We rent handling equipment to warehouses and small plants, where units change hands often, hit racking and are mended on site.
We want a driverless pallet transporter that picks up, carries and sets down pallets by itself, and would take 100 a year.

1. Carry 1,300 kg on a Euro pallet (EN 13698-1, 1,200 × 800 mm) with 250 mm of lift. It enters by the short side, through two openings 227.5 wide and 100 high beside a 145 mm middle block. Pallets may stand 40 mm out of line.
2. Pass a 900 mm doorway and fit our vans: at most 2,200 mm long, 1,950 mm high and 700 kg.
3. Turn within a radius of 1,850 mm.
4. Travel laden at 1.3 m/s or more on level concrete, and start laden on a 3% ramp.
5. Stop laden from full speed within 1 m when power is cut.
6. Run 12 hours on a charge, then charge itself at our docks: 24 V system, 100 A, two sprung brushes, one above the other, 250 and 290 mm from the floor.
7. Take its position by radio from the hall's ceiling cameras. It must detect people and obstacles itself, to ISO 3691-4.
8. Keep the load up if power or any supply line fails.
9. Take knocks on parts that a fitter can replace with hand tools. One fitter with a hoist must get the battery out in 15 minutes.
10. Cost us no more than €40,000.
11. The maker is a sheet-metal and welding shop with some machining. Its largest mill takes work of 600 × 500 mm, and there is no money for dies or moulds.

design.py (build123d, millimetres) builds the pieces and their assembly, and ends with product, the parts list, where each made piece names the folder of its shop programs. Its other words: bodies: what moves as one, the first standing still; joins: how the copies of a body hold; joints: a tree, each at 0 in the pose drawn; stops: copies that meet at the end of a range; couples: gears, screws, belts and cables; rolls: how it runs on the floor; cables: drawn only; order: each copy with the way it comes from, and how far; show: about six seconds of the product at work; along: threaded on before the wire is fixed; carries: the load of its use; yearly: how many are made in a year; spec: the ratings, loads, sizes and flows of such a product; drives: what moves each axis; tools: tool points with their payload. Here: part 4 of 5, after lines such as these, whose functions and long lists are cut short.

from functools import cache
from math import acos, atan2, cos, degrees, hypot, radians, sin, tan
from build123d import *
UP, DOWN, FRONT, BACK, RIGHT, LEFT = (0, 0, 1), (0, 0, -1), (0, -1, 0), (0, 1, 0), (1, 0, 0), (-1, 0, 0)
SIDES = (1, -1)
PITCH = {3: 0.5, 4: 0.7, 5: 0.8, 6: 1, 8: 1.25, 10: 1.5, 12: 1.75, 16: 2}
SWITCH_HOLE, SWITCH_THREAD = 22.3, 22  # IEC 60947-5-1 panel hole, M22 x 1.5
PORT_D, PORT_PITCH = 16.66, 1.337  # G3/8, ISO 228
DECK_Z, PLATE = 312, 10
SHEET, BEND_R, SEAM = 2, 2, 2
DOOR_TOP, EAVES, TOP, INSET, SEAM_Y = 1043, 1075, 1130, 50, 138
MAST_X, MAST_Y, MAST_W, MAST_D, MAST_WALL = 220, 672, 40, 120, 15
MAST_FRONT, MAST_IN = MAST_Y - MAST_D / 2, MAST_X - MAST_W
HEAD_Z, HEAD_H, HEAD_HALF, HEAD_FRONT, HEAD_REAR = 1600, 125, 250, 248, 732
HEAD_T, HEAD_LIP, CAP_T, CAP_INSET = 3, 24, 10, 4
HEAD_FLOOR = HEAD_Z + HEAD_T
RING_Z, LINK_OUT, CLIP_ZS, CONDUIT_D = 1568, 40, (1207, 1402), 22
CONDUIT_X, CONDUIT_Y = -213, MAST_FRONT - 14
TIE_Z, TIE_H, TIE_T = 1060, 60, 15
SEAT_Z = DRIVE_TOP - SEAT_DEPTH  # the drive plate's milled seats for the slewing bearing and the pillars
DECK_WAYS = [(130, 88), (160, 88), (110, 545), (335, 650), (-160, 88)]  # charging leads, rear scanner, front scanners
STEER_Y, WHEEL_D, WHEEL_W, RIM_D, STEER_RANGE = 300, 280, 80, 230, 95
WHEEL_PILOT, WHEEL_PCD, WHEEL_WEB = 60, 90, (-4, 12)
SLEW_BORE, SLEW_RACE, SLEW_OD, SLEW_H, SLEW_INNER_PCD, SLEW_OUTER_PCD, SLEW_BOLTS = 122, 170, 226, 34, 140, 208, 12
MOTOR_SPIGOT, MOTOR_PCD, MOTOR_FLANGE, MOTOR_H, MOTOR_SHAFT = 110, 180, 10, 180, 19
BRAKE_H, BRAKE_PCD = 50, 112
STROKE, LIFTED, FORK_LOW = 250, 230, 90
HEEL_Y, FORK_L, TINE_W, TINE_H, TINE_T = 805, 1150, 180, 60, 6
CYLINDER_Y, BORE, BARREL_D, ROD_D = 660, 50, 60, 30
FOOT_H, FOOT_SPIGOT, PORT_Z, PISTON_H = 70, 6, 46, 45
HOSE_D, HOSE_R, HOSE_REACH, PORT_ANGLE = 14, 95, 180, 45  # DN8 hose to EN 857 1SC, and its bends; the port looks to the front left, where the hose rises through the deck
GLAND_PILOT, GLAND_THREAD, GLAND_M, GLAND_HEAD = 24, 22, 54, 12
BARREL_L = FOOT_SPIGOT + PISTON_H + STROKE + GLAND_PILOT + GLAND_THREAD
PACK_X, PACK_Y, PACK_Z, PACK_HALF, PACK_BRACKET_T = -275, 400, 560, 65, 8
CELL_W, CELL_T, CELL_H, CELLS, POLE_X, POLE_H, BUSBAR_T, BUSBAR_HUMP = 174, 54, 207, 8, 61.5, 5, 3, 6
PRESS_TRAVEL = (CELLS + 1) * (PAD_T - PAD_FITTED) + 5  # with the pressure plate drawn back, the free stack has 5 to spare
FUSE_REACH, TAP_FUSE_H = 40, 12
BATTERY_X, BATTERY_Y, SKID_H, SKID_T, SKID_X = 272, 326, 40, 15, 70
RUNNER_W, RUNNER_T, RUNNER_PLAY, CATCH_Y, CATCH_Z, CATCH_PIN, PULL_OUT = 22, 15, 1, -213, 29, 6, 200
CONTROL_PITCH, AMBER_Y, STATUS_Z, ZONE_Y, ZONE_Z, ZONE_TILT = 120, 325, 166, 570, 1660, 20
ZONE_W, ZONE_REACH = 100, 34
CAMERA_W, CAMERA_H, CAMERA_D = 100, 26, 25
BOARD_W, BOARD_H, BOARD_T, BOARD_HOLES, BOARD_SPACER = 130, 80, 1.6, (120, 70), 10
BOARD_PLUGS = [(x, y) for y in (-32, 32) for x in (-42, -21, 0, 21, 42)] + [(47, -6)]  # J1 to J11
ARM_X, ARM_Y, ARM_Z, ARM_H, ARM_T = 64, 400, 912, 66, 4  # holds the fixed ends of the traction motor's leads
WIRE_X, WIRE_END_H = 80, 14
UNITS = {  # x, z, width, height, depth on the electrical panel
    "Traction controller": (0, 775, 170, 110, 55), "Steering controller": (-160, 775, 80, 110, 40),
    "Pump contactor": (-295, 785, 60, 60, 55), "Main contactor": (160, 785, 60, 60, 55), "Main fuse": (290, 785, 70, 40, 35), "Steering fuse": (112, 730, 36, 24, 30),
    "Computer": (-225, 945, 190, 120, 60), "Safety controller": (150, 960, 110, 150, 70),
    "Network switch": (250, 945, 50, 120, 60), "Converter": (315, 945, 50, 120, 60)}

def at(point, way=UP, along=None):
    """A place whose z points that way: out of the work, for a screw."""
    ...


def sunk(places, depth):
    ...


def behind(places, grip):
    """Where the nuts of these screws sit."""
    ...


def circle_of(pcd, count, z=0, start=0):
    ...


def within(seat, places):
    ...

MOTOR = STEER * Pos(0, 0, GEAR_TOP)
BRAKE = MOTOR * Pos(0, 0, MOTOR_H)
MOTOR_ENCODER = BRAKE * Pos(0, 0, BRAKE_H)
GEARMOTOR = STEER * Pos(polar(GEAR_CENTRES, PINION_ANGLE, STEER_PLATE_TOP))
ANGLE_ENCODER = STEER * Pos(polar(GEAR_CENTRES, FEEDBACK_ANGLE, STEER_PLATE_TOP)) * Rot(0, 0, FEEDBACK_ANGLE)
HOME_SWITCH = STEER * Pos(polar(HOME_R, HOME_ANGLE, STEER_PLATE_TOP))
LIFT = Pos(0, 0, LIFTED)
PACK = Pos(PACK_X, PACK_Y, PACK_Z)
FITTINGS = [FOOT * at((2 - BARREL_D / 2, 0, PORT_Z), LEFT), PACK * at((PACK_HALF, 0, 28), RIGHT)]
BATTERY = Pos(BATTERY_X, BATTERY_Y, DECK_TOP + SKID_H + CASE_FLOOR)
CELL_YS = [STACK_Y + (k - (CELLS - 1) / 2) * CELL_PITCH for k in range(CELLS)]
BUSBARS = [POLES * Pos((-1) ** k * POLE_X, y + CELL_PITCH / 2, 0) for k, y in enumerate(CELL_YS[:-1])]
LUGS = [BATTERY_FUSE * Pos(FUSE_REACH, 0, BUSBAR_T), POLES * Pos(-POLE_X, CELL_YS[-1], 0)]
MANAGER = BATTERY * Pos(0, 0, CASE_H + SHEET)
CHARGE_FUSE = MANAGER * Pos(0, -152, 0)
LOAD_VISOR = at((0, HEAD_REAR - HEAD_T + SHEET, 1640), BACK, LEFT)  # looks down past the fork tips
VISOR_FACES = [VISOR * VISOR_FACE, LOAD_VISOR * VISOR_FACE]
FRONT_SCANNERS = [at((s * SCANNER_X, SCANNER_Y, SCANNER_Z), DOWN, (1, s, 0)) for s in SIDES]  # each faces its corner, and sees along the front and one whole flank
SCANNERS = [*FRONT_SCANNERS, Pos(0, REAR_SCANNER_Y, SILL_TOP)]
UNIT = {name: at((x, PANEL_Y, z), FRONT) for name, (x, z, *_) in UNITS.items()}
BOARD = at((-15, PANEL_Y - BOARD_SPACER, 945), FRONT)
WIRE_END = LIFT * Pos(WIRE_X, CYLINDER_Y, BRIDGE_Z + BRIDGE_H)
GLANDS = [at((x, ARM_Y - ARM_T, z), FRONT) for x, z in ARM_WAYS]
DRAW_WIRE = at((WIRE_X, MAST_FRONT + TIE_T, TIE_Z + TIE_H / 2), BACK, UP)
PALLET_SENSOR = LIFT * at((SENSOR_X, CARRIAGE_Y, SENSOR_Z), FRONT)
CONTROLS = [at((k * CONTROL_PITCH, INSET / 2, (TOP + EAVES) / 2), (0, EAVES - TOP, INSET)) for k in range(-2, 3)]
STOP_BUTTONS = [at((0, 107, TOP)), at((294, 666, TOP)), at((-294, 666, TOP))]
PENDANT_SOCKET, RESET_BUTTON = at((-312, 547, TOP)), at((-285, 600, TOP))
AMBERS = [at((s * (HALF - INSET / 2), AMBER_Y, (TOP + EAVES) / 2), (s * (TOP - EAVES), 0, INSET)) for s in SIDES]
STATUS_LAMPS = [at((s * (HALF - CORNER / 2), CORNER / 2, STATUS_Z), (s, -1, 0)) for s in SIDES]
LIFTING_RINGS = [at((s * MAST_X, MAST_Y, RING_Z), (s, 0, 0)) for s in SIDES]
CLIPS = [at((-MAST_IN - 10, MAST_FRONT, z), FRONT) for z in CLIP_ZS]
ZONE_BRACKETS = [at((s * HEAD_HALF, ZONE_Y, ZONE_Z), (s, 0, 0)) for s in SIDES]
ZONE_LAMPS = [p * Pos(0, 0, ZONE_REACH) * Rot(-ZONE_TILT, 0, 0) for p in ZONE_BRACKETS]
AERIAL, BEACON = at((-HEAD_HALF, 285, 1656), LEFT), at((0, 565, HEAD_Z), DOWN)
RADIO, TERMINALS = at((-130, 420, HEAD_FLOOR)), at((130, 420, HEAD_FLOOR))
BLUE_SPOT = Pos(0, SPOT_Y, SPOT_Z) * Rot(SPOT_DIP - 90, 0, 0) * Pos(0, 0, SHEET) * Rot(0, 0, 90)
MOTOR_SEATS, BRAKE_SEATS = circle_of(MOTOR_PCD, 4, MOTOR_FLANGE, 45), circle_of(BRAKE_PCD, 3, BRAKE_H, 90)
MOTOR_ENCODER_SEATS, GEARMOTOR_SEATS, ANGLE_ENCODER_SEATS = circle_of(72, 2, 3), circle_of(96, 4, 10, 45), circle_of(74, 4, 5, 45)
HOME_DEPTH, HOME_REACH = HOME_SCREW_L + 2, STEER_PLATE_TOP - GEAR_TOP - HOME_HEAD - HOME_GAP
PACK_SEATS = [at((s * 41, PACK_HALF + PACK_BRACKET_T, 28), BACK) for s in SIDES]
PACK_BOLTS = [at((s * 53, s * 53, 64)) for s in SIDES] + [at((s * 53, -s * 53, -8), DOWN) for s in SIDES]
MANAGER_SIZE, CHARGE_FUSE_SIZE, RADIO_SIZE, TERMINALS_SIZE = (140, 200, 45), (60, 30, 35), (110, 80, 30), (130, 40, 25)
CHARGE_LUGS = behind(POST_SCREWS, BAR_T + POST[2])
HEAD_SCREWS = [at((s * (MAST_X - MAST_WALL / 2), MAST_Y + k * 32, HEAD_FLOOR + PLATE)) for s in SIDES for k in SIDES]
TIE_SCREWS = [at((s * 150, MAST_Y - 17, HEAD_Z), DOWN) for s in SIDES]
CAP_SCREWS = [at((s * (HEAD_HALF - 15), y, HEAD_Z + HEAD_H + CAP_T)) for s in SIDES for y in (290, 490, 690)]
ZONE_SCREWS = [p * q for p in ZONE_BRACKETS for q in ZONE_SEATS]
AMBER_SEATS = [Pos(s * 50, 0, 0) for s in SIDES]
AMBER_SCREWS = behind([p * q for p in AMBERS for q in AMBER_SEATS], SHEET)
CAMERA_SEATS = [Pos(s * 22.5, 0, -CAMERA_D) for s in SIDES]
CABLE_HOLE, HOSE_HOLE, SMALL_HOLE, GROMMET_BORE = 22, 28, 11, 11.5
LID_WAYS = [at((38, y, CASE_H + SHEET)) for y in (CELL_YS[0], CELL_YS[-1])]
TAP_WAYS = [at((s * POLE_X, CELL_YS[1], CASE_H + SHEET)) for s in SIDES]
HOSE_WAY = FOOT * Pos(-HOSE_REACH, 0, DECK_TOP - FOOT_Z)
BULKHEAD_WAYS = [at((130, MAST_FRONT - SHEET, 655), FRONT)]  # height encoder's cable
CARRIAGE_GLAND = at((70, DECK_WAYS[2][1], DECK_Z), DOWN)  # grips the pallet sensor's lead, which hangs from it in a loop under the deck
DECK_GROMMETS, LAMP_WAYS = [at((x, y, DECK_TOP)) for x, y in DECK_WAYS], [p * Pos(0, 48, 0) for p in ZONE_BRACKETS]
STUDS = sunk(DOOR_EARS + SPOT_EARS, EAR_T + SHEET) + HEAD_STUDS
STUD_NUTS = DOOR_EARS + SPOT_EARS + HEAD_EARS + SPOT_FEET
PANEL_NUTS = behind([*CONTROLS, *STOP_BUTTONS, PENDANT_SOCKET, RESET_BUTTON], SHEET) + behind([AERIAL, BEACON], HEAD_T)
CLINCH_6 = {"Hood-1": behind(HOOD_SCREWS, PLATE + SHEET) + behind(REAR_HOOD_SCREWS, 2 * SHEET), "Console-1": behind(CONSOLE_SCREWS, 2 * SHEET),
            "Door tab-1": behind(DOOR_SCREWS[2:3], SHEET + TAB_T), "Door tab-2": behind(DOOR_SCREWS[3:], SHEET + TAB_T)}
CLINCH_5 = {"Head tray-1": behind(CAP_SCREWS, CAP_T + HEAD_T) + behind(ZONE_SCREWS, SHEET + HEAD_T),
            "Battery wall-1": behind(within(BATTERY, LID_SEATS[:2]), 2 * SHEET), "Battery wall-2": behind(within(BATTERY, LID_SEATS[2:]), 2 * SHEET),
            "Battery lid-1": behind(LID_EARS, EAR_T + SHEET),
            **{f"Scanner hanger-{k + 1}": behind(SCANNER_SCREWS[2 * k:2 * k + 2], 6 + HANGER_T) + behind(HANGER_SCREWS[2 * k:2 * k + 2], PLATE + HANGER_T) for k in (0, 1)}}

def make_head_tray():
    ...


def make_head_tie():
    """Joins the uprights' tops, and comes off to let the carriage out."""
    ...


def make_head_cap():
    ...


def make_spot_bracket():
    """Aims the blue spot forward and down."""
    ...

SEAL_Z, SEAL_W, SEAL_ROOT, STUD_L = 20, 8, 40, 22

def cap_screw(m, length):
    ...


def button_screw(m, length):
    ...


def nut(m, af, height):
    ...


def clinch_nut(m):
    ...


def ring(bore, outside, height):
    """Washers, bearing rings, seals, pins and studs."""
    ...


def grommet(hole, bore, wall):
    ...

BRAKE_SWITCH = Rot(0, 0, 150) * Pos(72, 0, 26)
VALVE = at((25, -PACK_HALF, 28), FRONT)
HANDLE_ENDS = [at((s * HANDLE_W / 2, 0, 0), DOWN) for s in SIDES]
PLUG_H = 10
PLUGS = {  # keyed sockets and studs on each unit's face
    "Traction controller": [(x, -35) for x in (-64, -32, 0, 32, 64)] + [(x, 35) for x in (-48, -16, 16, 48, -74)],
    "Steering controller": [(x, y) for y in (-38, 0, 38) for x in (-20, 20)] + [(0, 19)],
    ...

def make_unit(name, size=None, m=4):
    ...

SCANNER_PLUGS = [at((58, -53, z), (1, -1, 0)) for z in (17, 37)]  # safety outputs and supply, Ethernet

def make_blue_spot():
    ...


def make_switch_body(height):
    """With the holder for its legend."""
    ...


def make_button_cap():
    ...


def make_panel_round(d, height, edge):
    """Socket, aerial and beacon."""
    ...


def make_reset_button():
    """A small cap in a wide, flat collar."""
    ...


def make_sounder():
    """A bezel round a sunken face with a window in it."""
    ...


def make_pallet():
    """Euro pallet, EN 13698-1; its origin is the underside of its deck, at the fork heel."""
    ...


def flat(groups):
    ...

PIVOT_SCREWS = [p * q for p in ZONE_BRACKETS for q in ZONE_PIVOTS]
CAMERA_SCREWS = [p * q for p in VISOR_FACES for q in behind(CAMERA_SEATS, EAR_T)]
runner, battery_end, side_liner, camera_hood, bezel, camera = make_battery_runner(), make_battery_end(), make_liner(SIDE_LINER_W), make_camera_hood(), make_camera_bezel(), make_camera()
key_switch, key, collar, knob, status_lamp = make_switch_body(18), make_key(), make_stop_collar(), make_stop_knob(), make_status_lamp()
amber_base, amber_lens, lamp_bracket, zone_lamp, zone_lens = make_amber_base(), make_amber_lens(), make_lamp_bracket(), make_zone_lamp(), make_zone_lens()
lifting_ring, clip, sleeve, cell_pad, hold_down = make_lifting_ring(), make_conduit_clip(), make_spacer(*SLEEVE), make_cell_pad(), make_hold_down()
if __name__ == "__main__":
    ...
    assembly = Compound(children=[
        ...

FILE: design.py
        *[p * key for p in CONTROLS[1::2]],  # Key
        CONTROLS[2] * make_sounder(),  # Sounder-1
        CONTROLS[4] * make_switch_body(10),  # Start button-1
        CONTROLS[4] * make_button_cap(),  # Start button cap-1
        *[p * collar for p in STOP_BUTTONS],  # Stop button
        *[p * knob for p in STOP_BUTTONS],  # Stop knob
        PENDANT_SOCKET * make_panel_round(35, 9, 4),  # Pendant socket-1
        RESET_BUTTON * make_reset_button(),  # Reset button-1
        *[p * amber_base for p in AMBERS],  # Amber lamp
        *[p * amber_lens for p in AMBERS],  # Amber lens
        *[p * cap_screw(4, 6) for p in AMBER_SCREWS],  # Amber screw
        *[p * lifting_ring for p in LIFTING_RINGS],  # Lifting ring
        *[p * clip for p in CLIPS],  # Conduit clip
        Pos(CONDUIT_X, CONDUIT_Y, TOP - 6) * ring(CONDUIT_D - 4, CONDUIT_D, HEAD_Z - TOP + 14),  # Conduit-1
        *[p * button_screw(5, 10) for p in sunk(CLIPS, -4)],  # Clip screw
        Location() * make_head_tray(),  # Head tray-1
        Pos(0, MAST_Y, HEAD_FLOOR) * make_head_tie(),  # Head tie-1
        *[p * button_screw(6, 12) for p in TIE_SCREWS],  # Tie screw
        *[p * cap_screw(8, 25) for p in HEAD_SCREWS],  # Head screw
        Location() * make_head_cap(),  # Head cap-1
        *[p * button_screw(5, 16) for p in CAP_SCREWS],  # Cap screw
        *[p * lamp_bracket for p in ZONE_BRACKETS],  # Lamp bracket
        *[p * button_screw(5, 8) for p in ZONE_SCREWS],  # Bracket screw
        *[p * zone_lamp for p in ZONE_LAMPS],  # Zone lamp
        *[p * zone_lens for p in ZONE_LAMPS],  # Zone lens
        *[p * button_screw(5, 10) for p in PIVOT_SCREWS],  # Lamp screw
        AERIAL * make_panel_round(40, 40, 14),  # Aerial-1
        BEACON * make_panel_round(48, 78, 6),  # Beacon-1
        RADIO * make_unit("Radio", RADIO_SIZE),  # Radio-1
        TERMINALS * make_unit("Terminal block", TERMINALS_SIZE),  # Terminal block-1
        Location() * make_spot_bracket(),  # Spot bracket-1
        BLUE_SPOT * make_blue_spot(),  # Blue spot-1
        LOAD_VISOR * camera_hood,  # Load camera hood-1
        VISOR_FACES[1] * camera,  # Load camera-1
        *[p * ring(0, 4, 12) for p in STUDS],  # Stud
        *[p * nut(4, 7, 3.2) for p in STUD_NUTS],  # Stud nut
        *[p * nut(SWITCH_THREAD, 26, 6) for p in PANEL_NUTS],  # Panel nut
        *[p * clinch_nut(6) for p in flat(CLINCH_6)],  # Clinch nut M6
        *[p * clinch_nut(5) for p in flat(CLINCH_5)],  # Clinch nut M5
        *[p * grommet(CABLE_HOLE, GROMMET_BORE, PLATE) for p in DECK_GROMMETS],  # Deck grommet
        *[p * grommet(CABLE_HOLE, GROMMET_BORE, SHEET) for p in BULKHEAD_WAYS + within(BATTERY, LID_WAYS)],  # Grommet
        HOSE_WAY * grommet(HOSE_HOLE, HOSE_D + 0.5, PLATE),  # Hose grommet-1
        *[p * grommet(SMALL_HOLE, 5, HEAD_T) for p in LAMP_WAYS],  # Lamp grommet
        *[p * grommet(SMALL_HOLE, 5, SHEET) for p in within(BATTERY, TAP_WAYS)],  # Tap grommet
        LIFT * Pos(0, HEEL_Y, FORK_LOW) * make_pallet(),  # Pallet-1
    ])

# ---------------------------------------------------------------- cables

def tip(seat, z=0, x=0, y=0):
    """A terminal: where its lead ends, and the way that it leaves."""
    return (seat * Pos(x, y, z)).position, seat.z_axis.direction * (1 if z >= 0 else -1)


def plug(name, k):
    elsewhere = {"Battery manager": (MANAGER, MANAGER_SIZE), "Charge fuse": (CHARGE_FUSE, CHARGE_FUSE_SIZE), "Radio": (RADIO, RADIO_SIZE), "Terminal block": (TERMINALS, TERMINALS_SIZE)}
    seat, size = elsewhere.get(name) or (UNIT[name], UNITS[name])
    return tip(seat, size[-1] + PLUG_H, *PLUGS[name][k])


def board_plug(number):
    return tip(BOARD, BOARD_T, *BOARD_PLUGS[number - 1])


def lead(d, colour, start, moves, end, body="frame", r=0):
    """From terminal to terminal by straight runs with round corners, all of radius r if that is given. Each move sets the coordinates that it names; the last corner lies in front of the end."""
    corners = [start[0]]
    for move in moves:
        corners.append(corners[0] + start[1] * move if isinstance(move, (int, float)) else Vector(*(move.get(k, v) for k, v in zip("xyz", corners[-1]))))
    corners += [end[0] + end[1] * max((corners[-1] - end[0]).dot(end[1]), 4 * d), end[0]]
    corners = [p for k, p in enumerate(corners) if k == 0 or (p - corners[k - 1]).length > 1]
    through = [[body, corners[0], start[1]]]
    for a, b, c in zip(corners, corners[1:], corners[2:]):
        into, onto = (b - a).normalized(), (c - b).normalized()
        back = min(4 * d, (b - a).length / 2 - 1 if a != corners[0] else (b - a).length - 1, (c - b).length / 2 - 1 if c != corners[-1] else (c - b).length - 1)
        back = r * tan(radians(into.get_angle(onto) / 2)) if r else back
        through += [[body, b - into * back, into], ["frame", b + onto * back, onto]]
        body = "frame"
    through.append(["frame", end[0], -end[1]])
    return {"d": d, "finish": f"{colour} rubber", "through": [[on, [round(v, 1) for v in p], [round(v, 3) for v in way]] for on, p, way in through]}


def loop(d, colour, body, start, rest):
    """A free length from a terminal on a moving body to the first fixed point of a lead."""
    return {**rest, "d": d, "finish": f"{colour} rubber", "through": [[body, [round(v, 1) for v in p], list(way)] for p, way in start] + rest["through"]}


def free(point, way):
    return Vector(point), Vector(way)


TRACTION, STEERING, SAFETY, MANAGEMENT, HEAD_BLOCK = "Traction controller", "Steering controller", "Safety controller", "Battery manager", "Terminal block"
LUG_ENDS, CHARGE_ENDS = ([free((p * Pos(26, 0, 6)).position, RIGHT) for p in lugs] for lugs in (LUGS, CHARGE_LUGS))
UNDER_TOP, OVER_PANEL, UNDER_PANEL, BETWEEN_ROWS, IN_HEAD = 1052, 1072, 660, 858, HEAD_Z + 85

# Rails
#   25.6 V battery, 200 Ah, with a 250 A fuse on its plus pole and a 2 A fuse at the root of each cell tap; switched by its manager at the on and off key, and isolated by the manager's plugs.
#   25.6 V power, 200 A fuse: main contactor, then traction controller (150 A peak) and pump contactor (95 A at full load); 35 mm2. The steering controller branches off behind a 30 A fuse; 6 mm2.
#   25.6 V logic, ahead of the contactor, behind the 20 A fuse: keeps both drive controllers and their encoders alive after a stop, and precharges them before the contactor closes.
#   25.6 V charging, 100 A, 125 A fuse: contact bars to the battery manager, which keeps them dead until the charger answers; 25 mm2.
#   24 V control, 10 A, from the converter behind the 20 A fuse: computer, safety controller, network switch, stop board; scanners and sensors through their controllers.
#   24 V safe, 3 A, behind the stop board's 7 A fuse and both of its stop relays: the wheel brake's coil (1.25 A), both contactor coils and the lowering valve. None of them has another feed.
#   24 V head, 2 A, behind the same fuse: terminal block, then radio, line lamps, blue spot and beacon; the load camera through the radio's powered port.
# Loads
#   traction motor: traction controller. Steering servo with its brake, angle encoder and home switch: steering controller.
#   pump motor: pump contactor. Both contactor coils and the lowering valve: stop board, behind its two stop relays. Amber lamps and sounder: stop board.
#   wheel brake: stop board, J11, behind both stop relays, so that either relay alone closes it; in service the board switches it at the traction controller's call.
#     Its armature switch: safety controller, which allows no start until it has seen the brake close, and tests it against the motor at each switching on.
#     To push the truck clear, the release key closes the relays and lifts the brake with the drives' torque held off; a stop button, or more than 0.3 m/s, closes it again.
#   stop buttons, brake-release key, selector, scanners, height encoder, pallet sensor, motor encoder (passed on to the traction controller), angle encoder, and the mirror contacts
#     of both stop relays and both contactors: safety controller, which drops the stop relays and the drives' torque. It picks the scanners' fields by speed, direction and steering angle,
#     and holds speed in bends, and starts with the wheel steered, to 0.5 m/s2 sideways, which keeps the three wheels down; in a protective stop with the wheel steered, an anti-tip pad may land.
#   cameras and the scanners' range data: computer, which corrects odometry by them; the site's ceiling cameras give the position by radio.
# Leads under 9 mm have two or more cores, but for the steering controller's and the converter's pairs, the logic feed and the cell taps. Ties along their runs are left out
CABLES = [
    *[lead(11, colour, LUG_ENDS[k], [dict(x=BATTERY_X + LID_WAYS[k].position.X), dict(z=730)], plug(MANAGEMENT, k)) for k, colour in enumerate(("red", "black"))],
    *[lead(2, "white", tip(bar, BUSBAR_HUMP + BUSBAR_T + TAP_FUSE_H), [11, dict(y=BATTERY_Y + CELL_YS[1]), dict(z=705), dict(y=BATTERY_Y - 35)], plug(MANAGEMENT, 8 + k % 2)) for k, bar in enumerate(BUSBARS)],  # cell taps and thermistors
    lead(4, "grey", tip(CONTROLS[3], -40), [30, dict(y=BATTERY_Y + 15), dict(x=BATTERY_X + 38)], plug(MANAGEMENT, 7)),  # on and off
    lead(11, "red", plug(MANAGEMENT, 2), [dict(z=785)], plug("Main fuse", 1)),
    lead(11, "red", plug("Main fuse", 0), [dict(y=490)], plug("Main contactor", 1)),
    lead(11, "red", plug("Main contactor", 0), [dict(y=490)], plug(TRACTION, 4)),
    lead(11, "red", plug("Main contactor", 0), [dict(y=475), dict(z=BETWEEN_ROWS + 10), dict(x=-279)], plug("Pump contactor", 1)),
    lead(11, "red", plug("Pump contactor", 0), [dict(y=492), dict(z=870)], tip(PACK, 250, -25)),
    lead(11, "black", tip(PACK, 250, 25), [dict(z=870), dict(x=-64), dict(z=740)], plug(TRACTION, 0)),
    lead(11, "black", plug(MANAGEMENT, 3), [dict(z=740), dict(x=-64, y=425)], plug(TRACTION, 0)),
    lead(9, "red", plug(MANAGEMENT, 4), [dict(z=718)], plug("Charge fuse", 0)),
    *[lead(9, colour, start, [dict(z=750 + 15 * k), dict(y=DECK_WAYS[k][1]), dict(x=DECK_WAYS[k][0]), dict(z=CHARGE_LUGS[k].position.Z)], CHARGE_ENDS[k])
      for k, (colour, start) in enumerate((("red", plug("Charge fuse", 1)), ("black", plug(MANAGEMENT, 5))))],
    lead(6, "red", plug("Main contactor", 0), [dict(y=505)], plug("Steering fuse", 1)),
    lead(6, "red", plug("Steering fuse", 0), [dict(y=512), dict(z=688), dict(x=-140)], plug(STEERING, 1)),
    lead(6, "black", plug(TRACTION, 0), [dict(y=510)], plug(STEERING, 0)),
    *[loop(9, "orange", "steering unit", [(tip(MOTOR, 175, 24 * k, -86)[0], UP), ((24 * k, STEER_Y - 86, 700), UP)],
           lead(9, "orange", free(GLANDS[k + 1].position + Vector(0, -24, 0), BACK), [dict(y=450), dict(z=740)], plug(TRACTION, 2 + k))) for k in (-1, 0, 1)],
    loop(5, "grey", "steering unit", [(tip(BRAKE, 32, -74)[0], LEFT), ((-96, STEER_Y, 627), UP), ((-96, STEER_Y, 672), UP), ((-70, STEER_Y - 45, 800), UP)],
         lead(5, "grey", free(GLANDS[3].position + Vector(0, -24, 0), BACK), [dict(y=505)], board_plug(11))),  # brake coil
    loop(5, "yellow", "steering unit", [(tip(BRAKE * BRAKE_SWITCH, 8)[0], UP), ((-62, STEER_Y + 36, 690), UP), ((-30, STEER_Y - 30, 820), UP)],
         lead(5, "yellow", free(GLANDS[5].position + Vector(0, -24, 0), BACK), [dict(y=425), dict(z=890), dict(x=189), dict(z=1020)], plug(SAFETY, 19))),  # armature switch
    loop(6, "green", "steering unit", [(tip(MOTOR_ENCODER, 50)[0], UP)], lead(6, "green", free(GLANDS[4].position + Vector(0, -24, 0), BACK), [dict(y=440), dict(z=885), dict(x=111), dict(z=1020)], plug(SAFETY, 16))),
    lead(6, "green", plug(SAFETY, 17), [dict(y=455), dict(z=835), dict(x=-48, z=810)], plug(TRACTION, 5)),
    lead(8, "orange", tip(GEARMOTOR, 249, -14), [dict(z=702), dict(x=-180), dict(z=775)], plug(STEERING, 2)),
    lead(6, "green", tip(GEARMOTOR, 249, 14), [dict(z=722), dict(x=-140, y=462), dict(z=775)], plug(STEERING, 3)),
    lead(5, "grey", tip(ANGLE_ENCODER, 67, 14), [dict(z=813), dict(x=-180)], plug(STEERING, 4)),
    lead(5, "yellow", tip(ANGLE_ENCODER, 67, -14), [dict(z=500), dict(x=-75, y=400, z=535), dict(z=600), dict(x=-84, y=411, z=635), dict(z=1020), dict(x=163)], plug(SAFETY, 18)),  # steps round the hose
    lead(4, "grey", tip(HOME_SWITCH, 42), [dict(z=813), dict(x=-180, y=440)], plug(STEERING, 4)),
    lead(6, "red", plug("Main fuse", 2), [dict(y=505), dict(x=315, z=903)], plug("Converter", 0)),
    lead(4, "red", plug("Main fuse", 2), [dict(y=515), dict(z=845), dict(x=-74, z=845)], plug(TRACTION, 9)),  # logic feed
    lead(4, "red", plug(TRACTION, 9), [dict(y=515)], plug(STEERING, 6)),
    lead(6, "black", plug(TRACTION, 0), [dict(y=500), dict(z=700), dict(x=345), dict(z=880)], plug("Converter", 0)),
    lead(5, "blue", plug("Converter", 1), [dict(y=500)], plug(SAFETY, 7)),
    lead(4, "blue", plug("Converter", 2), [dict(y=510)], plug("Network switch", 6)),
    lead(5, "blue", plug("Converter", 3), [dict(y=505), dict(z=1040), dict(x=-300)], plug("Computer", 0)),
    lead(5, "blue", plug("Converter", 1), [dict(y=492), dict(z=BETWEEN_ROWS), dict(x=-57)], board_plug(1)),
    lead(5, "yellow", plug(SAFETY, 0), [dict(y=500), dict(z=BETWEEN_ROWS - 5), dict(x=-36)], board_plug(2)),
    lead(4, "violet", plug("Computer", 5), [dict(y=510), dict(z=BETWEEN_ROWS), dict(x=-15)], board_plug(3)),
    lead(5, "grey", board_plug(4), [dict(y=516), dict(z=BETWEEN_ROWS - 12), dict(x=160)], plug("Main contactor", 2)),
    lead(5, "grey", board_plug(5), [dict(y=522), dict(z=BETWEEN_ROWS - 12), dict(x=-295)], plug("Pump contactor", 2)),
    lead(5, "grey", tip(PACK, 64, 25, -PACK_HALF - 32), [dict(z=977), dict(y=440), dict(x=-57)], board_plug(6)),
    *[lead(4, "grey", tip(AMBERS[k], -14), [34, dict(x=-36 + 21 * k), dict(y=480)], board_plug(7 + k)) for k in (0, 1)],
    lead(4, "grey", tip(CONTROLS[2], -40), [30, dict(y=485)], board_plug(9)),
    lead(4, "violet", plug("Computer", 4), [dict(y=505), dict(z=BETWEEN_ROWS), dict(x=-140)], plug(STEERING, 5)),
    lead(4, "violet", plug(STEERING, 5), [dict(y=515)], plug(TRACTION, 6)),
    lead(4, "violet", plug(MANAGEMENT, 6), [dict(z=810), dict(x=16)], plug(TRACTION, 7)),
    lead(5, "yellow", plug(SAFETY, 0), [dict(y=495), dict(z=810)], plug(TRACTION, 8)),
    lead(5, "yellow", plug(SAFETY, 0), [dict(y=487), dict(z=850), dict(x=-140)], plug(STEERING, 5)),
    lead(5, "green", plug("Computer", 3), [dict(y=498), dict(z=1040), dict(x=238)], plug("Network switch", 3)),
    lead(5, "green", plug(SAFETY, 3), [dict(y=498)], plug("Network switch", 0)),
    lead(5, "black", tip(VISOR_FACES[0], -CAMERA_D - 12), [30, dict(x=-270, y=110), dict(y=485), dict(z=903)], plug("Computer", 1)),
    *[lead(4, "grey", tip(CONTROLS[k], -40), [30, dict(y=440 + 6 * k), dict(x=111 + 26 * (n % 4))], plug(SAFETY, n)) for k, n in ((0, 8), (1, 9), (4, 11))],
    lead(5, "yellow", tip(STOP_BUTTONS[0], -40), [dict(z=UNDER_TOP + 14), dict(y=470), dict(x=111)], plug(SAFETY, 12)),
    *[lead(5, "yellow", tip(STOP_BUTTONS[k], -40), [dict(z=OVER_PANEL), dict(y=480), dict(x=x)], plug(SAFETY, n)) for k, x, n in ((1, 189, 15), (2, 137, 13))],
    *[lead(4, "grey", tip(seat, -40), [dict(z=OVER_PANEL), dict(y=y), dict(x=163)], plug(SAFETY, 14)) for seat, y in ((PENDANT_SOCKET, 462), (RESET_BUTTON, 470))],
    *[lead(5, colour, tip(SCANNERS[k] * SCANNER_PLUGS[n]), moves, end) for n, (colour, aside) in enumerate((("yellow", 2.6), ("green", -2.6))) for k, moves, end in (  # to the safety controller, and to the switch
        (0, [dict(y=DECK_WAYS[3][1] + aside - 70), dict(x=DECK_WAYS[3][0], y=DECK_WAYS[3][1] + aside), dict(z=760), dict(x=372, z=820), dict(y=465 + 2 * aside), dict(z=930)], (plug(SAFETY, 6), plug("Network switch", 5))[n]),
        (1, [dict(x=DECK_WAYS[4][0] - aside, y=DECK_WAYS[4][1]), dict(z=BETWEEN_ROWS + 20), dict(y=465 + 2 * aside), dict(x=(111, 262)[n])], (plug(SAFETY, 4), plug("Network switch", 4))[n]),
        (2, [30, dict(x=DECK_WAYS[2][0], y=DECK_WAYS[2][1] + aside), dict(z=UNDER_PANEL - 20), dict(y=452 + aside), dict(z=820)], (plug(SAFETY, 5), plug("Network switch", 2))[n]))],
    *[lead(3, "grey", tip(lamp, -12), [13, dict(z=205)], tip(seat, -8, 0, 25)) for lamp, seat in zip(STATUS_LAMPS, FRONT_SCANNERS)],
    lead(4, "grey", tip(DRAW_WIRE * at((-38, 20, 14), LEFT)), [dict(z=1025), dict(x=130, y=622, z=960), dict(z=655), dict(y=500), dict(z=820), dict(x=137, z=900)], plug(SAFETY, 1)),

    loop(5, "black", "carriage", [(tip(PALLET_SENSOR, 42)[0], FRONT)], {"through": [["frame", list(CARRIAGE_GLAND.position + Vector(0, 25, -92)), [0, -0.87, 0.5]]] + lead(
        5, "black", free(tip(CARRIAGE_GLAND, 49)[0], UP), [dict(z=400), dict(x=100, y=510, z=480), dict(z=690), dict(x=163, y=470, z=900)], plug(SAFETY, 2))["through"]}),  # drag-chain grade, 310 free from sensor to gland
    *[lead(d, colour, start, [dict(y=y), dict(z=TOP - 34), dict(x=CONDUIT_X + 4 * s), dict(y=CONDUIT_Y), dict(z=IN_HEAD), dict(x=x, y=525)], end)
      for d, colour, start, y, s, x, end in ((6, "green", plug("Network switch", 1), 484, -1, -169, plug("Radio", 0)), (7, "grey", board_plug(10), 510, 1, 80, plug(HEAD_BLOCK, 0)))],
    lead(4, "blue", plug(HEAD_BLOCK, 1), [dict(z=IN_HEAD), dict(y=380), dict(x=-91)], plug("Radio", 3)),
    lead(4, "black", plug("Radio", 1), [dict(z=IN_HEAD - 20), dict(y=285, z=1656)], tip(AERIAL, -40)),
    lead(4, "grey", plug(HEAD_BLOCK, 2), [dict(z=IN_HEAD), dict(y=515)], tip(BLUE_SPOT, 55 + PLUG_H)),
    lead(4, "grey", plug(HEAD_BLOCK, 3), [dict(z=IN_HEAD - 15)], tip(BEACON, -40)),
    lead(5, "green", plug("Radio", 2), [dict(z=IN_HEAD + 10), dict(y=620)], tip(VISOR_FACES[1], -CAMERA_D - 12)),
    *[lead(3, "black", plug(HEAD_BLOCK, n), [dict(z=way.position.Z), dict(x=s * 150, y=ZONE_Y), dict(x=s * (HEAD_HALF + 16.5))], tip(lamp * at((0, 32, 0), BACK)))
      for s, n, way, lamp in zip(SIDES, (5, 4), LAMP_WAYS, ZONE_LAMPS)],
    lead(HOSE_D, "black", tip(FITTINGS[1], 38), [dict(x=0), dict(x=HOSE_WAY.position.X, y=HOSE_WAY.position.Y, z=380)], tip(FITTINGS[0], 38), r=HOSE_R),  # pressure hose
    {"d": 1, "finish": "steel", "through": [["frame", list(tip(DRAW_WIRE, CYLINDER_Y - MAST_FRONT - TIE_T, -38)[0]), DOWN], ["carriage", list(tip(WIRE_END, WIRE_END_H)[0]), DOWN]]}]  # draw wire

# ---------------------------------------------------------------- product

ORANGE, GREY, BLACK = "#d9531e paint", "#b4b8b8 paint", "#1d1d1f paint"
S355, S235, DC01, POM = "structural steel S355", "mild steel S235", "steel DC01", "acetal (POM)"
CHASSIS = ["Leg", "Wheel cheek", "Leg nose", "Upright right", "Upright left", "Web", "Cross web", "Sill", "Mast tie", "Front rail", "Side rail", "Cover rail", "Base lug", "Door lug"]
CARRIAGE = ["Carriage plate", "Tine", "Rib", "Guide cheek", "Bridge"]
BUMPER = ["Bumper front right", "Bumper front left", "Bumper corner", "Bumper side right", "Bumper side left", "Bumper rear"]


def made(names, material, finish, **more):
    return {name: {"folder": name.lower().replace(" ", "_").replace("-", "_"), "material": material, "finish": finish, **more} for name in names}


def bought(sold_as, parts, **threads):
    """One bought unit; parts gives each piece's finish, material and grams."""
    return {name: {"bought": sold_as, "finish": finish, "material": material, "grams": grams, **(threads if k == 0 else {})} for k, (name, (finish, material, grams)) in enumerate(parts.items())}


def thread(places, d, depth, male=False, pitch=None):
    return [{"male": male, "d": d, "pitch": pitch or PITCH[d], "from": tuple(p.position), "to": tuple(q.position)} for p, q in zip(places, sunk(places, depth))]


NECK = thread([Pos()], SWITCH_THREAD, 14, True, 1.5)
STEEL, IRON, ALLOY, ABS, PC = "steel C45", "cast iron", "aluminium 6061-T6", "ABS", "PC"
DARK, SILVER = "#232325 plastic", "zinc steel"
WHEEL_GEARBOX = "helical-bevel wheel gearbox 29:1, oil bath, 300 N m, 600 N m braking"
# The screws of the wheel, drive plate, slewing ring, steering, cylinder, pack and head, and the piston's stud, are set with medium thread locker
SCREWS = {
    "ISO4026 M6x30": ["Pressure screw"], "ISO4032 M6": ["Pressure nut"], "ISO4026 M5x10": ["Feedback screw"], "ISO4762 M3x6": ["Board screw"], "ISO4762 M3x8": ["Camera screw"], "ISO4762 M4x6": ["Amber screw"],
    "ISO4762 M4x10": ["Motor encoder screw", "Unit screw"], "ISO4762 M4x16": ["Angle encoder screw"], "ISO4762 M5x10": ["Manager screw", "Arm screw"],
    "ISO4762 M5x12": ["Height encoder screw", "Scanner screw"], "ISO4762 M5x16": ["Hanger screw"], "ISO4762 M6x10": ["Cell screw"], "ISO4762 M6x12": ["Console screw"],
    "ISO4762 M6x16": ["Pinion screw", "Hood screw"], "ISO4762 M6x20": ["Panel screw", "Gearmotor screw", "Pack bolt"], "ISO4762 M6x60": ["Brake screw"],
    "ISO4762 M8x16": ["Battery screw"], "ISO4762 M8x20": ["Pack foot screw", "Drive plate screw"], "ISO4762 M8x25": ["Motor screw", "Head screw"], "ISO4762 M8x30": ["Slewing screw"],
    "ISO4762 M8x60": ["Ring screw"], "ISO4762 M8x90": ["Pillar screw"], "ISO4762 M10x25": ["Pack screw"], "ISO10642 M10x30": ["Base screw"],
    "ISO4762 M12x30": ["Wheel screw"], "ISO7380 M8x25": ["Pad screw"], "ISO10642 M6x16": ["Handle screw"], "ISO4017 M8x10": ["Home screw"],
    "ISO7380 M5x8": ["Lid screw", "Bracket screw"], "ISO7380 M5x10": ["Clip screw", "Lamp screw"], "ISO7380 M5x16": ["Cap screw"], "ISO7380 M6x10": ["Rear screw"],
    "ISO7380 M6x12": ["Bulkhead screw", "Skirt screw", "Door screw", "Tie screw"], "ISO7380 M6x35": ["Bumper screw"], "ISO7380 M8x16": ["Seam screw"],
    "ISO10642 M5x20": ["Block screw"], "ISO10642 M5x25": ["Bar screw"], "ISO10642 M5x40": ["Post screw"], "ISO4032 M4": ["Stud nut"], "ISO4032 M5": ["Bar nut"], "ISO4035 M8x0.75": ["Status lamp nut"],
    "ISO7089 M8": ["Seam washer"], "ISO7089 M16": ["Cushion washer"], "STUD M4x12": ["Stud"], "CLINCH M5": ["Clinch nut M5"], "CLINCH M6": ["Clinch nut M6"],
    "BEARING 6204": ["Roller bearing outer", "Roller bearing inner"], "ORING 45x2.5": ["Gland O-ring"], "ISO2338 8x20": ["Dowel"]}
BRIGHT = ["Door screw", "Skirt screw", "Seam screw", "Seam washer", "Bumper screw", "Bar screw", "Post screw", "Block screw", "Rear screw", "Tie screw", "Stud"]

PIECES = {
    **made(CHASSIS + CARRIAGE, S355, ORANGE), **made(BUMPER + ["Base frame", "Head tie"], S235, BLACK),
    **made(["Door", "Console", "Hood", "Rear panel", "Door tab", "Bulkhead"], DC01, GREY),
    **made(["Skirt right", "Skirt left", "Lamp bracket", "Spot bracket", "Scanner hanger", "Battery wall", "Battery lid"], DC01, BLACK),
    **made(["Battery floor", "Battery end", "Battery runner", "Pressure plate", "Pack bracket"], S235, BLACK), **made(["Pad shim"], DC01, SILVER), **made(["Drive plate"], S355, SILVER),
    **made(["Deck"], S355, ORANGE, threads=thread([CARRIAGE_GLAND], 16, PLATE, False, 1.5)),
    **made(["Battery skid"], S355, ORANGE, threads=thread([Pos(CATCH_Y, CATCH_Z, SKID_T)], 12, SKID_T, False, 1.5)),
    **made(["Cable arm"], S235, BLACK, threads=thread(GLANDS, 16, ARM_T, False, 1.5)),
    **made(["Head tray"], "aluminium 5052-H32", BLACK), **made(["Electrical panel"], "aluminium 5052-H32", "aluminium"), **made(["Steering plate"], ALLOY, "aluminium"),
    **made(["Head cap", "Contact block"], POM, "black plastic"), **made(["Anti-tip pad"], "PA6", "black plastic"), **made(["Floor liner", "Side liner", "End liner"], PC, "black plastic"),
    **made(["Cell pad", "Hold-down"], "foam", "black rubber"), **made(["Camera hood"], "PA12", GREY), **made(["Load camera hood"], "PA12", BLACK, folder="camera_hood"),
    **made(["Camera bezel"], "acrylic", "black plastic"), **made(["Contact bar", "Contact post"], "copper", "copper"),
    **made(["Inner spacer", "Outer spacer", "Pillar", "Pinion disc", "Bumper sleeve"], "free-cutting steel 11SMnPb30", SILVER),
    **made(["Load axle", "Ring gear", "Feedback pinion"], STEEL, "blackened steel"), **made(["Steering pinion"], "alloy steel 42CrMo4", "blackened steel"), **made(["Stop board"], "FR4", "green plastic"),
    **made(["Cylinder foot"], S355, BLACK, threads=thread([at((2 - BARREL_D / 2, 0, PORT_Z), LEFT)], PORT_D, 12, False, PORT_PITCH)),
    **made(["Cylinder barrel"], S355, BLACK, threads=thread([Pos(0, 0, BARREL_L)], GLAND_M, GLAND_THREAD, False, 1.5)),
    **made(["Cylinder gland"], IRON, "steel", threads=thread([Pos(0, 0, GLAND_PILOT + GLAND_THREAD - 3)], GLAND_M, GLAND_THREAD - 3, True, 1.5)),
    **made(["Piston"], IRON, "steel", threads=thread([Pos(0, 0, PISTON_H + STUD_L)], 16, STUD_L - 4, True)),
    **made(["Piston rod"], "hardened shaft steel", "chrome", threads=thread([at((0, 0, 0), DOWN)], 16, STUD_L + 3)),
    **{name: {"bought": size, **({"finish": SILVER} if name in BRIGHT else {})} for size, names in SCREWS.items() for name in names},
    **bought("load roller 80 x 93, polyurethane on steel, 930 kg", {"Roller core": ("steel", STEEL, 1150), "Load tyre": ("#b5762a plastic", "TPU", 225)}),
    **bought("drive wheel 280 x 80, polyurethane on iron, 1,400 kg", {"Wheel hub": ("dark grey paint", IRON, 7400), "Drive tyre": ("#b5762a plastic", "TPU", 1900)}),
    **bought("sealed four-point slewing bearing 122 x 226 x 34", {"Slewing outer ring": ("steel", STEEL, 3700), "Slewing inner ring": ("steel", STEEL, 2700)}),
    **bought(WHEEL_GEARBOX, {"Gearbox case": ("dark grey paint", IRON, 13500), "Input pinion": ("steel", STEEL, 380), "Input bearing": ("steel", STEEL, 120), "Layshaft": ("steel", STEEL, 1900),
             "Layshaft bearing": ("steel", STEEL, 130), "Wheel bearing": ("steel", STEEL, 270), "Wheel seal": ("black rubber", "rubber NBR", 25)}, threads=thread(circle_of(SLEW_INNER_PCD, SLEW_BOLTS, SEAT_Z), 8, 14)),
    **bought(WHEEL_GEARBOX, {"Wheel shaft": ("steel", STEEL, 3600)}, threads=thread(circle_of(WHEEL_PCD, 5, 28), 12, 16)),
    **bought("induction motor 24 V 800 W, 3,000 rpm, 2.5 N m, 8 N m peak", {"Traction stator": ("dark grey paint", ALLOY, 7800), "Traction rotor": ("steel", STEEL, 4300), "Rotor bearing": ("steel", STEEL, 110)},
             threads=thread(sunk(BRAKE_SEATS, BRAKE_H - MOTOR_H), 6, 13)),
    **bought("spring-applied brake, size 10, 24 V 30 W, 16 N m, with self-returning hand release and armature switch",
             {"Brake": (SILVER, STEEL, 2750), "Brake disc": ("dark grey plastic", "bakelite", 200)}, threads=thread(sunk(MOTOR_ENCODER_SEATS, 3 - BRAKE_H), 4, 10)),
    **bought("hardened dowel pin 12 x 40, ISO 8734", {"Stop pin": ("steel", "bearing steel 100Cr6", 35)}),
    **bought("slotted spring pin 5 x 50, ISO 8752", {"Axle pin": ("blackened steel", "spring steel", 5)}),
    **bought("magnetic safety encoder, 1,024 lines, 24 V", {"Motor encoder": (DARK, ALLOY, 250)}),
    **bought("planetary gearmotor 40:1 with 24 V 200 W servo, brake and encoder", {"Steering shaft": ("steel", STEEL, 850), "Steering reducer": ("aluminium", ALLOY, 1900), "Steering motor": ("black paint", ALLOY, 1400)},
             threads=thread([at((0, 0, 0.5), DOWN)], 6, 16)),
    **bought("absolute multiturn safety encoder 58 mm, CAN and safe outputs, shaft with flat, 24 V", {"Angle encoder": ("aluminium", ALLOY, 350), "Angle encoder shaft": ("steel", STEEL, 50)}),
    **bought("inductive proximity switch M12, flush, 2 mm range, 24 V", {"Home switch": ("nickel", "brass C360", 30)}, threads=thread([Pos()], 12, HOME_REACH, True, 1)),
    **bought("photoelectric sensor M18, 24 V", {"Pallet sensor": ("nickel", "brass C360", 45)}, threads=thread([Pos()], 18, 11, True, 1)),
    **bought("combined mast roller bearing 88.4 x 23, sealed, with weld-in stub and shim-set side pad",
             {"Roller stub": ("steel", S355, 660), "Guide roller": ("steel", STEEL, 720), "Roller shim": ("steel", STEEL, 35), "Side pad": ("steel", STEEL, 110)}),
    **bought("spherical washer and seat for M16, DIN 6319 C and D", {"Ball seat": ("blackened steel", STEEL, 16), "Ball washer": ("blackened steel", STEEL, 13)}),
    **{name: part for name, length, grams in (("Foot screw", 35, 105), ("Rod screw", 65, 150))
       for part in bought(f"shoulder screw 16 x {length}, M12, ISO 7379", {name: ("blackened steel", "alloy steel 42CrMo4", grams)}, threads=thread([Pos(0, 0, -length)], 12, 18, True)).values()},
    **bought("rubber washer 17 x 30 x 3", {"Cushion": ("black rubber", "rubber NBR", 2)}), **bought("split guide band 9.7 x 1.5, bronze-filled PTFE", {"Guide band": ("brown plastic", "PTFE", 7)}, flexible=True),
    **bought("wrapped dry bush 30 x 34 x 40, PTFE on bronze", {"Rod bush": ("bronze", "phosphor bronze", 60)}),
    **bought("flanged compression limiter M8 x 5, for a 12 mm hole", {"Pad sleeve": (SILVER, STEEL, 2)}),
    **bought("sintered breather filter M5", {"Breather": ("brass", "brass C360", 3)}, threads=thread([Pos()], 5, 4, True)),
    **bought("piston seal 50 x 40 x 7, polyurethane", {"Piston seal": ("blue rubber", "rubber NBR", 6)}), **bought("rod wiper 30 x 40 x 7", {"Rod wiper": ("black rubber", "rubber NBR", 6)}),
    **bought("hydraulic hose fitting G3/8", {"Hose fitting": (SILVER, STEEL, 70)}, threads=thread([Pos()], PORT_D, 10, True, PORT_PITCH)),
    **bought("hose-burst valve G3/8, shuts at 20 l/min", {"Burst valve": (SILVER, STEEL, 100)}, threads=thread([Pos()], PORT_D, 10, True, PORT_PITCH)),
    **bought("hydraulic power pack 24 V 2.2 kW, 11 l/min, with strainer, breather cap, check and 90 bar relief valves",
             {"Pump block": ("aluminium", ALLOY, 3800), "Oil tank": ("white plastic", "HDPE", 1900), "Pump motor": ("black paint", STEEL, 8500)},
             threads=thread(sunk(PACK_SEATS, PACK_BRACKET_T), 10, 20) + thread([at((PACK_HALF, 0, 28), RIGHT)], PORT_D, 13, False, PORT_PITCH) + thread([VALVE], 20, 24, False, 1.5) + thread(sunk(PACK_BOLTS, 8), 6, 13)),
    **bought("proportional lowering valve, cartridge M20 x 1.5, 24 V 20 W", {"Lowering valve": (DARK, STEEL, 400)}, threads=thread([Pos()], 20, 20, True, 1.5)),
    **bought("draw-wire encoder 500 mm, CAN, 24 V", {"Height encoder": ("aluminium", ALLOY, 300)}), **bought("draw-wire end M4", {"Wire end": ("steel", STEEL, 3)}, threads=thread([Pos()], 4, 8, True)),
    **bought("AC traction controller 24 V 150 A, CAN, safe torque off, logic supply with precharge", {"Traction controller": (DARK, ALLOY, 1500)}),
    **bought("servo controller 24 V 30 A, CAN, safe torque off, logic supply with precharge", {"Steering controller": (DARK, ALLOY, 450)}),
    **bought("contactor 24 V 150 A with mirror contact", {"Pump contactor": (DARK, "bakelite", 450)}), **bought("contactor 24 V 250 A with mirror contact", {"Main contactor": (DARK, "bakelite", 550)}),
    **bought("fuse holder with 200 A main fuse and 20 A control fuse", {"Main fuse": ("dark red plastic", "bakelite", 180)}),
    **bought("fuse holder with 30 A fuse", {"Steering fuse": ("dark red plastic", "bakelite", 40)}), **bought("fanless computer 24 V 60 W", {"Computer": ("dark grey paint", ALLOY, 1900)}),
    **bought("safety controller with speed and angle monitor, 24 V 10 W", {"Safety controller": ("yellow plastic", ABS, 700)}), **bought("Ethernet switch, seven ports, 24 V 5 W", {"Network switch": ("blue plastic", ABS, 300)}),
    **bought("DC/DC converter 24 V 240 W", {"Converter": ("aluminium", ALLOY, 600)}), **bought("wireless client with two Ethernet ports, one powered, 24 V 12 W", {"Radio": ("dark grey plastic", ABS, 300)}),
    **bought("distribution terminal block 24 V 10 A, six two-pole plugs", {"Terminal block": ("grey plastic", "PA6", 120)}),
    **bought("hexagon spacer M3 x 10, male and female", {"Board spacer": ("brass", "brass C360", 2)}, threads=thread([Pos()], 3, 5, True) + thread([Pos(0, 0, BOARD_SPACER)], 3, 7)),
    **bought("safety laser scanner 275 degrees, with range data by Ethernet, 24 V 4 W", {"Scanner": ("yellow paint", ALLOY, 570), "Scanner window": ("black plastic", PC, 100)}),
    **bought("lithium iron phosphate cell 3.2 V 200 Ah", {"Cell": ("#2a62b8 plastic", ALLOY, 4100)}, threads=thread([Pos(s * POLE_X, 0, CELL_H + POLE_H) for s in SIDES], 6, 10)),
    **bought("flexible busbar, laminated copper 24 x 3, M6 holes 56 apart", {"Busbar": ("copper", "copper", 52)}), **bought("sleeved fuse 2 A with leads", {"Tap fuse": ("green plastic", "bakelite", 1)}),
    **bought("terminal fuse 250 A 58 V, breaks 10 kA, M6", {"Battery fuse": ("tin", "copper", 60)}, threads=thread([Pos(FUSE_REACH, 0, BUSBAR_T)], 6, 7.5)),
    **bought("fuse holder with 125 A fuse", {"Charge fuse": ("dark red plastic", "bakelite", 100)}),
    **bought("bow handle 120 x 45, M6", {"Battery handle": ("aluminium", ALLOY, 70)}, threads=thread(HANDLE_ENDS, 6, 12)),
    **bought("index plunger M12 x 1.5, 6 mm pin", {"Battery catch": (SILVER, STEEL, 25), "Catch pin": (DARK, STEEL, 15)}, threads=thread([Pos()], 12, SKID_T, True, 1.5)),
    **bought("cable lug 35 mm2, M6", {"Cable lug": ("tin", "copper", 15)}), **bought("cable lug 25 mm2, M5", {"Charging lug": ("tin", "copper", 15)}),
    **bought("battery management and protection unit 8S 25.6 V 200 A with cell taps, thermistors, key input, charge switch and plugs", {"Battery manager": ("dark red paint", ALLOY, 1400)}),
    **bought("LED indicator M8, green, 24 V", {"Status lamp": ("green plastic", PC, 4)}, threads=thread([Pos()], 8, 12, True, 0.75)),
    **bought("depth camera, USB, 5 V 3 W", {"Front camera": ("#38383b paint", ALLOY, 90)}, threads=thread(behind(CAMERA_SEATS, 0), 3, 6)),
    **bought("depth camera, Ethernet, 24 V 5 W", {"Load camera": ("#38383b paint", ALLOY, 120)}, threads=thread(behind(CAMERA_SEATS, 0), 3, 6)),
    **bought("selector switch 22 mm, 24 V", {"Selector switch": (DARK, ABS, 40)}, threads=NECK), **bought("key switch 22 mm, 24 V", {"Key switch": ("#3c3c3e plastic", ABS, 60), "Key": ("nickel", "brass C360", 8)}, threads=NECK),
    **bought("panel sounder 58 mm, 24 V 2 W", {"Sounder": ("#3c3c3e plastic", ABS, 50)}, threads=NECK),
    **bought("push button 22 mm, 24 V", {"Start button": ("#77797b plastic", ABS, 35), "Start button cap": ("#22378c plastic", PC, 3)}, threads=NECK),
    **bought("emergency stop button 22 mm, two channels, 24 V", {"Stop button": ("#d8b022 plastic", ABS, 45), "Stop knob": ("#c22a22 plastic", ABS, 25)}, threads=NECK),
    **bought("pendant socket with cap, 22 mm", {"Pendant socket": (DARK, ABS, 30)}, threads=NECK), **bought("flat reset button 22 mm, 24 V", {"Reset button": ("#8d8d90 plastic", ABS, 40)}, threads=NECK),
    **bought("dome aerial 2.4 and 5 GHz", {"Aerial": ("white plastic", ABS, 50)}, threads=NECK), **bought("LED beacon 24 V 2 W", {"Beacon": ("white plastic", PC, 90)}, threads=NECK),
    **bought("panel nut M22 x 1.5", {"Panel nut": (DARK, "PA6", 2)}, threads=thread([Pos(0, 0, 6)], SWITCH_THREAD, 6, False, 1.5)),
    **bought("LED indicator lamp, amber, 24 V 3 W, with brass M4 inserts", {"Amber lamp": (DARK, ABS, 60), "Amber lens": ("#ffae1a plastic", PC, 25)}, threads=thread(behind(AMBER_SEATS, 0), 4, 6)),
    **bought("LED line lamp, red, 24 V 9 W", {"Zone lamp": ("black paint", ALLOY, 380), "Zone lens": ("#ff3040 plastic", PC, 15)}, threads=thread([at((s * ZONE_W / 2, 0, 0), (s, 0, 0)) for s in SIDES], 5, 11)),
    **bought("LED spot lamp, blue, 24 V 6 W", {"Blue spot": ("#23408e paint", ALLOY, 300)}),
    **bought("swivel lifting ring M12, 1 t", {"Lifting ring": ("#e8365d paint", STEEL, 330)}, threads=thread([Pos()], 12, 14, True)),
    **{name: {"bought": f"split cable grommet for a {hole} mm hole in {wall} mm", "finish": "black rubber", "material": "rubber NBR", "grams": grams}
       for name, hole, wall, grams in (("Deck grommet", CABLE_HOLE, PLATE, 5), ("Grommet", CABLE_HOLE, SHEET, 2), ("Hose grommet", HOSE_HOLE, PLATE, 8), ("Lamp grommet", SMALL_HOLE, HEAD_T, 1), ("Tap grommet", SMALL_HOLE, SHEET, 1))},
    **bought("cable gland M16 x 1.5 for 5 to 10 mm", {"Cable gland": ("grey plastic", "PA6", 7)}, threads=thread([Pos()], 16, 8, True, 1.5)),
    **bought("conduit clip 22 mm", {"Conduit clip": (DARK, "PA6", 5)}), **bought("cable conduit 22 mm", {"Conduit": (DARK, "PA6", 45)}),
    **bought("Euro pallet 1200 x 800", {"Pallet": ("pine", "pine", 22000)}, prop=True)}


def numbered(name, last, first=1):
    return [f"{name}-{k}" for k in range(first, last + 1)]


def one(*names):
    return [f"{name}-1" for name in names]


def put(copies, way=UP, travel=60):
    return [{"put": copies, "from": list(way), "travel": travel}]


def fit(name, places, travel, first=1, then=()):
    """Each copy comes in along its own axis; those that point one way go in one step. then: the rest of the way out of a hollow."""
    ways = {}
    for k, p in enumerate(places):
        ways.setdefault(tuple(round(v, 4) + 0.0 for v in p.z_axis.direction), []).append(f"{name}-{first + k}")
    if then:
        return [{"put": copies, "path": [[v * travel for v in way], *then]} for way, copies in ways.items()]
    return [step for way, copies in ways.items() for step in put(copies, way, travel)]


def group(name, steps, way=UP, travel=100):
    return [{"group": name, "steps": steps}, *put([f"@{name}"], way, travel)]


def stacked(name, copies):
    """Glued together on the bench, lowered into the battery case clear of its neighbours, and slid back against the stack."""
    return [{"group": name, "steps": [step for copy in copies for step in put([copy], BACK)]}, {"put": [f"@{name}"], "path": [(0, 2 - PRESS_TRAVEL, 0), (0, 0, 330)]}]


def clinch(host):
    m, table = (6, CLINCH_6) if host in CLINCH_6 else (5, CLINCH_5)
    first = 1 + sum(len(table[name]) for name in list(table)[:list(table).index(host)])
    if host == "Head tray-1":  # each goes in under a lip
        return [step for k, p in enumerate(table[host]) for step in fit("Clinch nut M5", [p], 8, k + 1, [(-40 if p.position.X > 0 else 40, 0, 0), (0, 0, 70)])]
    return fit(f"Clinch nut M{m}", table[host], 8, first)


def switch(copies, k):
    """A panel switch from outside, and the k-th nut from inside."""
    return put(copies, -PANEL_NUTS[k - 1].z_axis.direction, 45) + fit("Panel nut", PANEL_NUTS[k - 1:k], 42, k)


def hooded_camera(k, hood, name):
    """The k-th camera in its hood, from inside its wall."""
    face = VISOR_FACES[k - 1:k]
    steps = [*put(one(hood)), *fit("Camera bezel", face, 10, k), *fit(name, face, 45), *fit("Camera screw", CAMERA_SCREWS[2 * k - 2:2 * k], 10, 2 * k - 1)]
    return group(name.lower(), steps, (BACK, FRONT)[k - 1], 40)


def join(how, a, *others):
    return [[a, b, how] for b in others]


def pairs(how, these, those):
    return [[a, b, how] for a, b in zip(these, those)]


GEARBOX = one("Gearbox case", "Input pinion", "Input bearing", "Layshaft", "Wheel shaft", "Wheel seal") + numbered("Layshaft bearing", 2) + numbered("Wheel bearing", 2)
BUMPER_HALVES = [[f"Bumper front {hand}-1", f"Bumper corner-{k}", f"Bumper side {hand}-1", f"Bumper rear-{k}"] for k, hand in ((1, "right"), (2, "left"))]
GUIDES = [f"guide roller {k}" for k in range(1, 5)]
LOAD_ROLLERS = ["right load roller", "left load roller"]

BODIES = {
    "frame": one("Deck"),
    "steering unit": one("Slewing inner ring", "Gearbox case", "Input bearing", "Wheel seal", "Ring gear", "Home screw", "Traction stator", "Brake", "Motor encoder") + numbered("Layshaft bearing", 2) + numbered("Wheel bearing", 2)
    + numbered("Ring screw", SLEW_BOLTS) + numbered("Stop pin", 2) + numbered("Rotor bearing", 2) + numbered("Motor screw", 4) + numbered("Brake screw", 3) + numbered("Motor encoder screw", 2),
    "drive wheel": one("Wheel shaft", "Wheel hub", "Drive tyre") + numbered("Wheel screw", 5),
    "layshaft": one("Layshaft"),
    "rotor": one("Input pinion", "Traction rotor", "Brake disc"),
    "steering pinion": one("Steering shaft", "Steering pinion", "Pinion disc", "Pinion screw"),
    "feedback pinion": one("Angle encoder shaft", "Feedback pinion", "Feedback screw"),
    # the pallet only rests on the tines, and stays on the floor for the last 10 mm of lowering
    "carriage": one("Carriage plate", "Bridge", "Piston", "Piston seal", "Guide band", "Piston rod", "Rod screw", "Pallet sensor", "Wire end", "Pallet") + ["Ball seat-2", "Ball washer-2", "Cushion-2", "Cushion washer-2"]
    + numbered("Tine", 2) + numbered("Rib", 4) + numbered("Guide cheek", 2) + numbered("Roller stub", 4) + numbered("Roller shim", 4) + numbered("Side pad", 4),
    **{name: [f"Guide roller-{k + 1}"] for k, name in enumerate(GUIDES)},
    **{name: [f"Load tyre-{k + 1}", f"Roller core-{k + 1}", *numbered("Roller bearing outer", 2 * k + 2, 2 * k + 1)] for k, name in enumerate(LOAD_ROLLERS)}}

JOINS = [  # welds are MAG fillets; the door tabs are spot welded, the battery case is TIG welded
    *join("weld", "Leg-1", "Sill-1", "Wheel cheek-1", "Wheel cheek-2", "Upright right-1", "Web-1"), *join("weld", "Leg-2", "Sill-1", "Wheel cheek-3", "Wheel cheek-4", "Upright left-1", "Web-2"),
    *join("weld", "Leg nose-1", "Wheel cheek-1", "Wheel cheek-2"), *join("weld", "Leg nose-2", "Wheel cheek-3", "Wheel cheek-4"),
    *join("weld", "Upright right-1", "Web-1", "Mast tie-1", "Cover rail-1", "Cover rail-2"), *join("weld", "Upright left-1", "Web-2", "Mast tie-1", "Cover rail-3", "Cover rail-4"),
    *join("weld", "Web-1", *numbered("Cross web", 2), *numbered("Base lug", 2)), *join("weld", "Web-2", *numbered("Cross web", 2), *numbered("Base lug", 4, 3)),
    *join("weld", "Deck-1", *numbered("Web", 2), *numbered("Cross web", 2), *one("Upright right", "Upright left", "Front rail"), *numbered("Side rail", 2), *numbered("Door lug", 2), *numbered("Battery skid", 2)),
    *[joint for half in BUMPER_HALVES for joint in pairs("weld", half, half[1:])],
    *join("weld", "Carriage plate-1", *numbered("Tine", 2), *numbered("Rib", 4), *numbered("Guide cheek", 2)), *join("weld", "Bridge-1", *numbered("Guide cheek", 2)),
    *join("weld", "Tine-1", *numbered("Rib", 2)), *join("weld", "Tine-2", *numbered("Rib", 4, 3)), *join("weld", "Cylinder foot-1", "Cylinder barrel-1"),
    *join("weld", "Battery floor-1", *numbered("Battery wall", 2), *numbered("Battery end", 2), *numbered("Battery runner", 2)),
    *[joint for end in numbered("Battery end", 2) for joint in join("weld", end, *numbered("Battery wall", 2))], *join("weld", "Console-1", *numbered("Door tab", 2)),
    *join("weld", "Guide cheek-1", *numbered("Roller stub", 2)), *join("weld", "Guide cheek-2", *numbered("Roller stub", 4, 3)),
    *join("press", "Ring gear-1", *numbered("Stop pin", 2)), *join("press", "Drive plate-1", *numbered("Dowel", 2)),
    *pairs("press", numbered("Wheel cheek", 3, 2), numbered("Axle pin", 2)), *pairs("press", numbered("Load axle", 2), numbered("Axle pin", 2)),
    *join("press", "Roller core-1", *numbered("Roller bearing outer", 2)), *join("press", "Roller core-2", *numbered("Roller bearing outer", 4, 3)),
    *join("press", "Cylinder gland-1", "Rod bush-1", "Rod wiper-1", "Gland O-ring-1"),  # the O-ring is stretched into its groove
    *join("press", "Door-1", *numbered("Stud", 2)), *join("press", "Spot bracket-1", *numbered("Stud", 4, 3)), *join("press", "Head tray-1", *numbered("Stud", len(STUDS), 5)),  # studs are clinched in flush
    *[[host, copy, "press"] for host in (*CLINCH_6, *CLINCH_5) for step in clinch(host) for copy in step["put"]],  # clinched before coating
    *pairs("glue", one("End liner") + numbered("Cell", CELLS), numbered("Cell pad", CELLS + 1)), *pairs("glue", ["Pressure plate-1", "Battery end-2"], numbered("End liner", 2)),
    *pairs("glue", one("Battery floor") + numbered("Battery wall", 2), one("Floor liner") + numbered("Side liner", 2)),
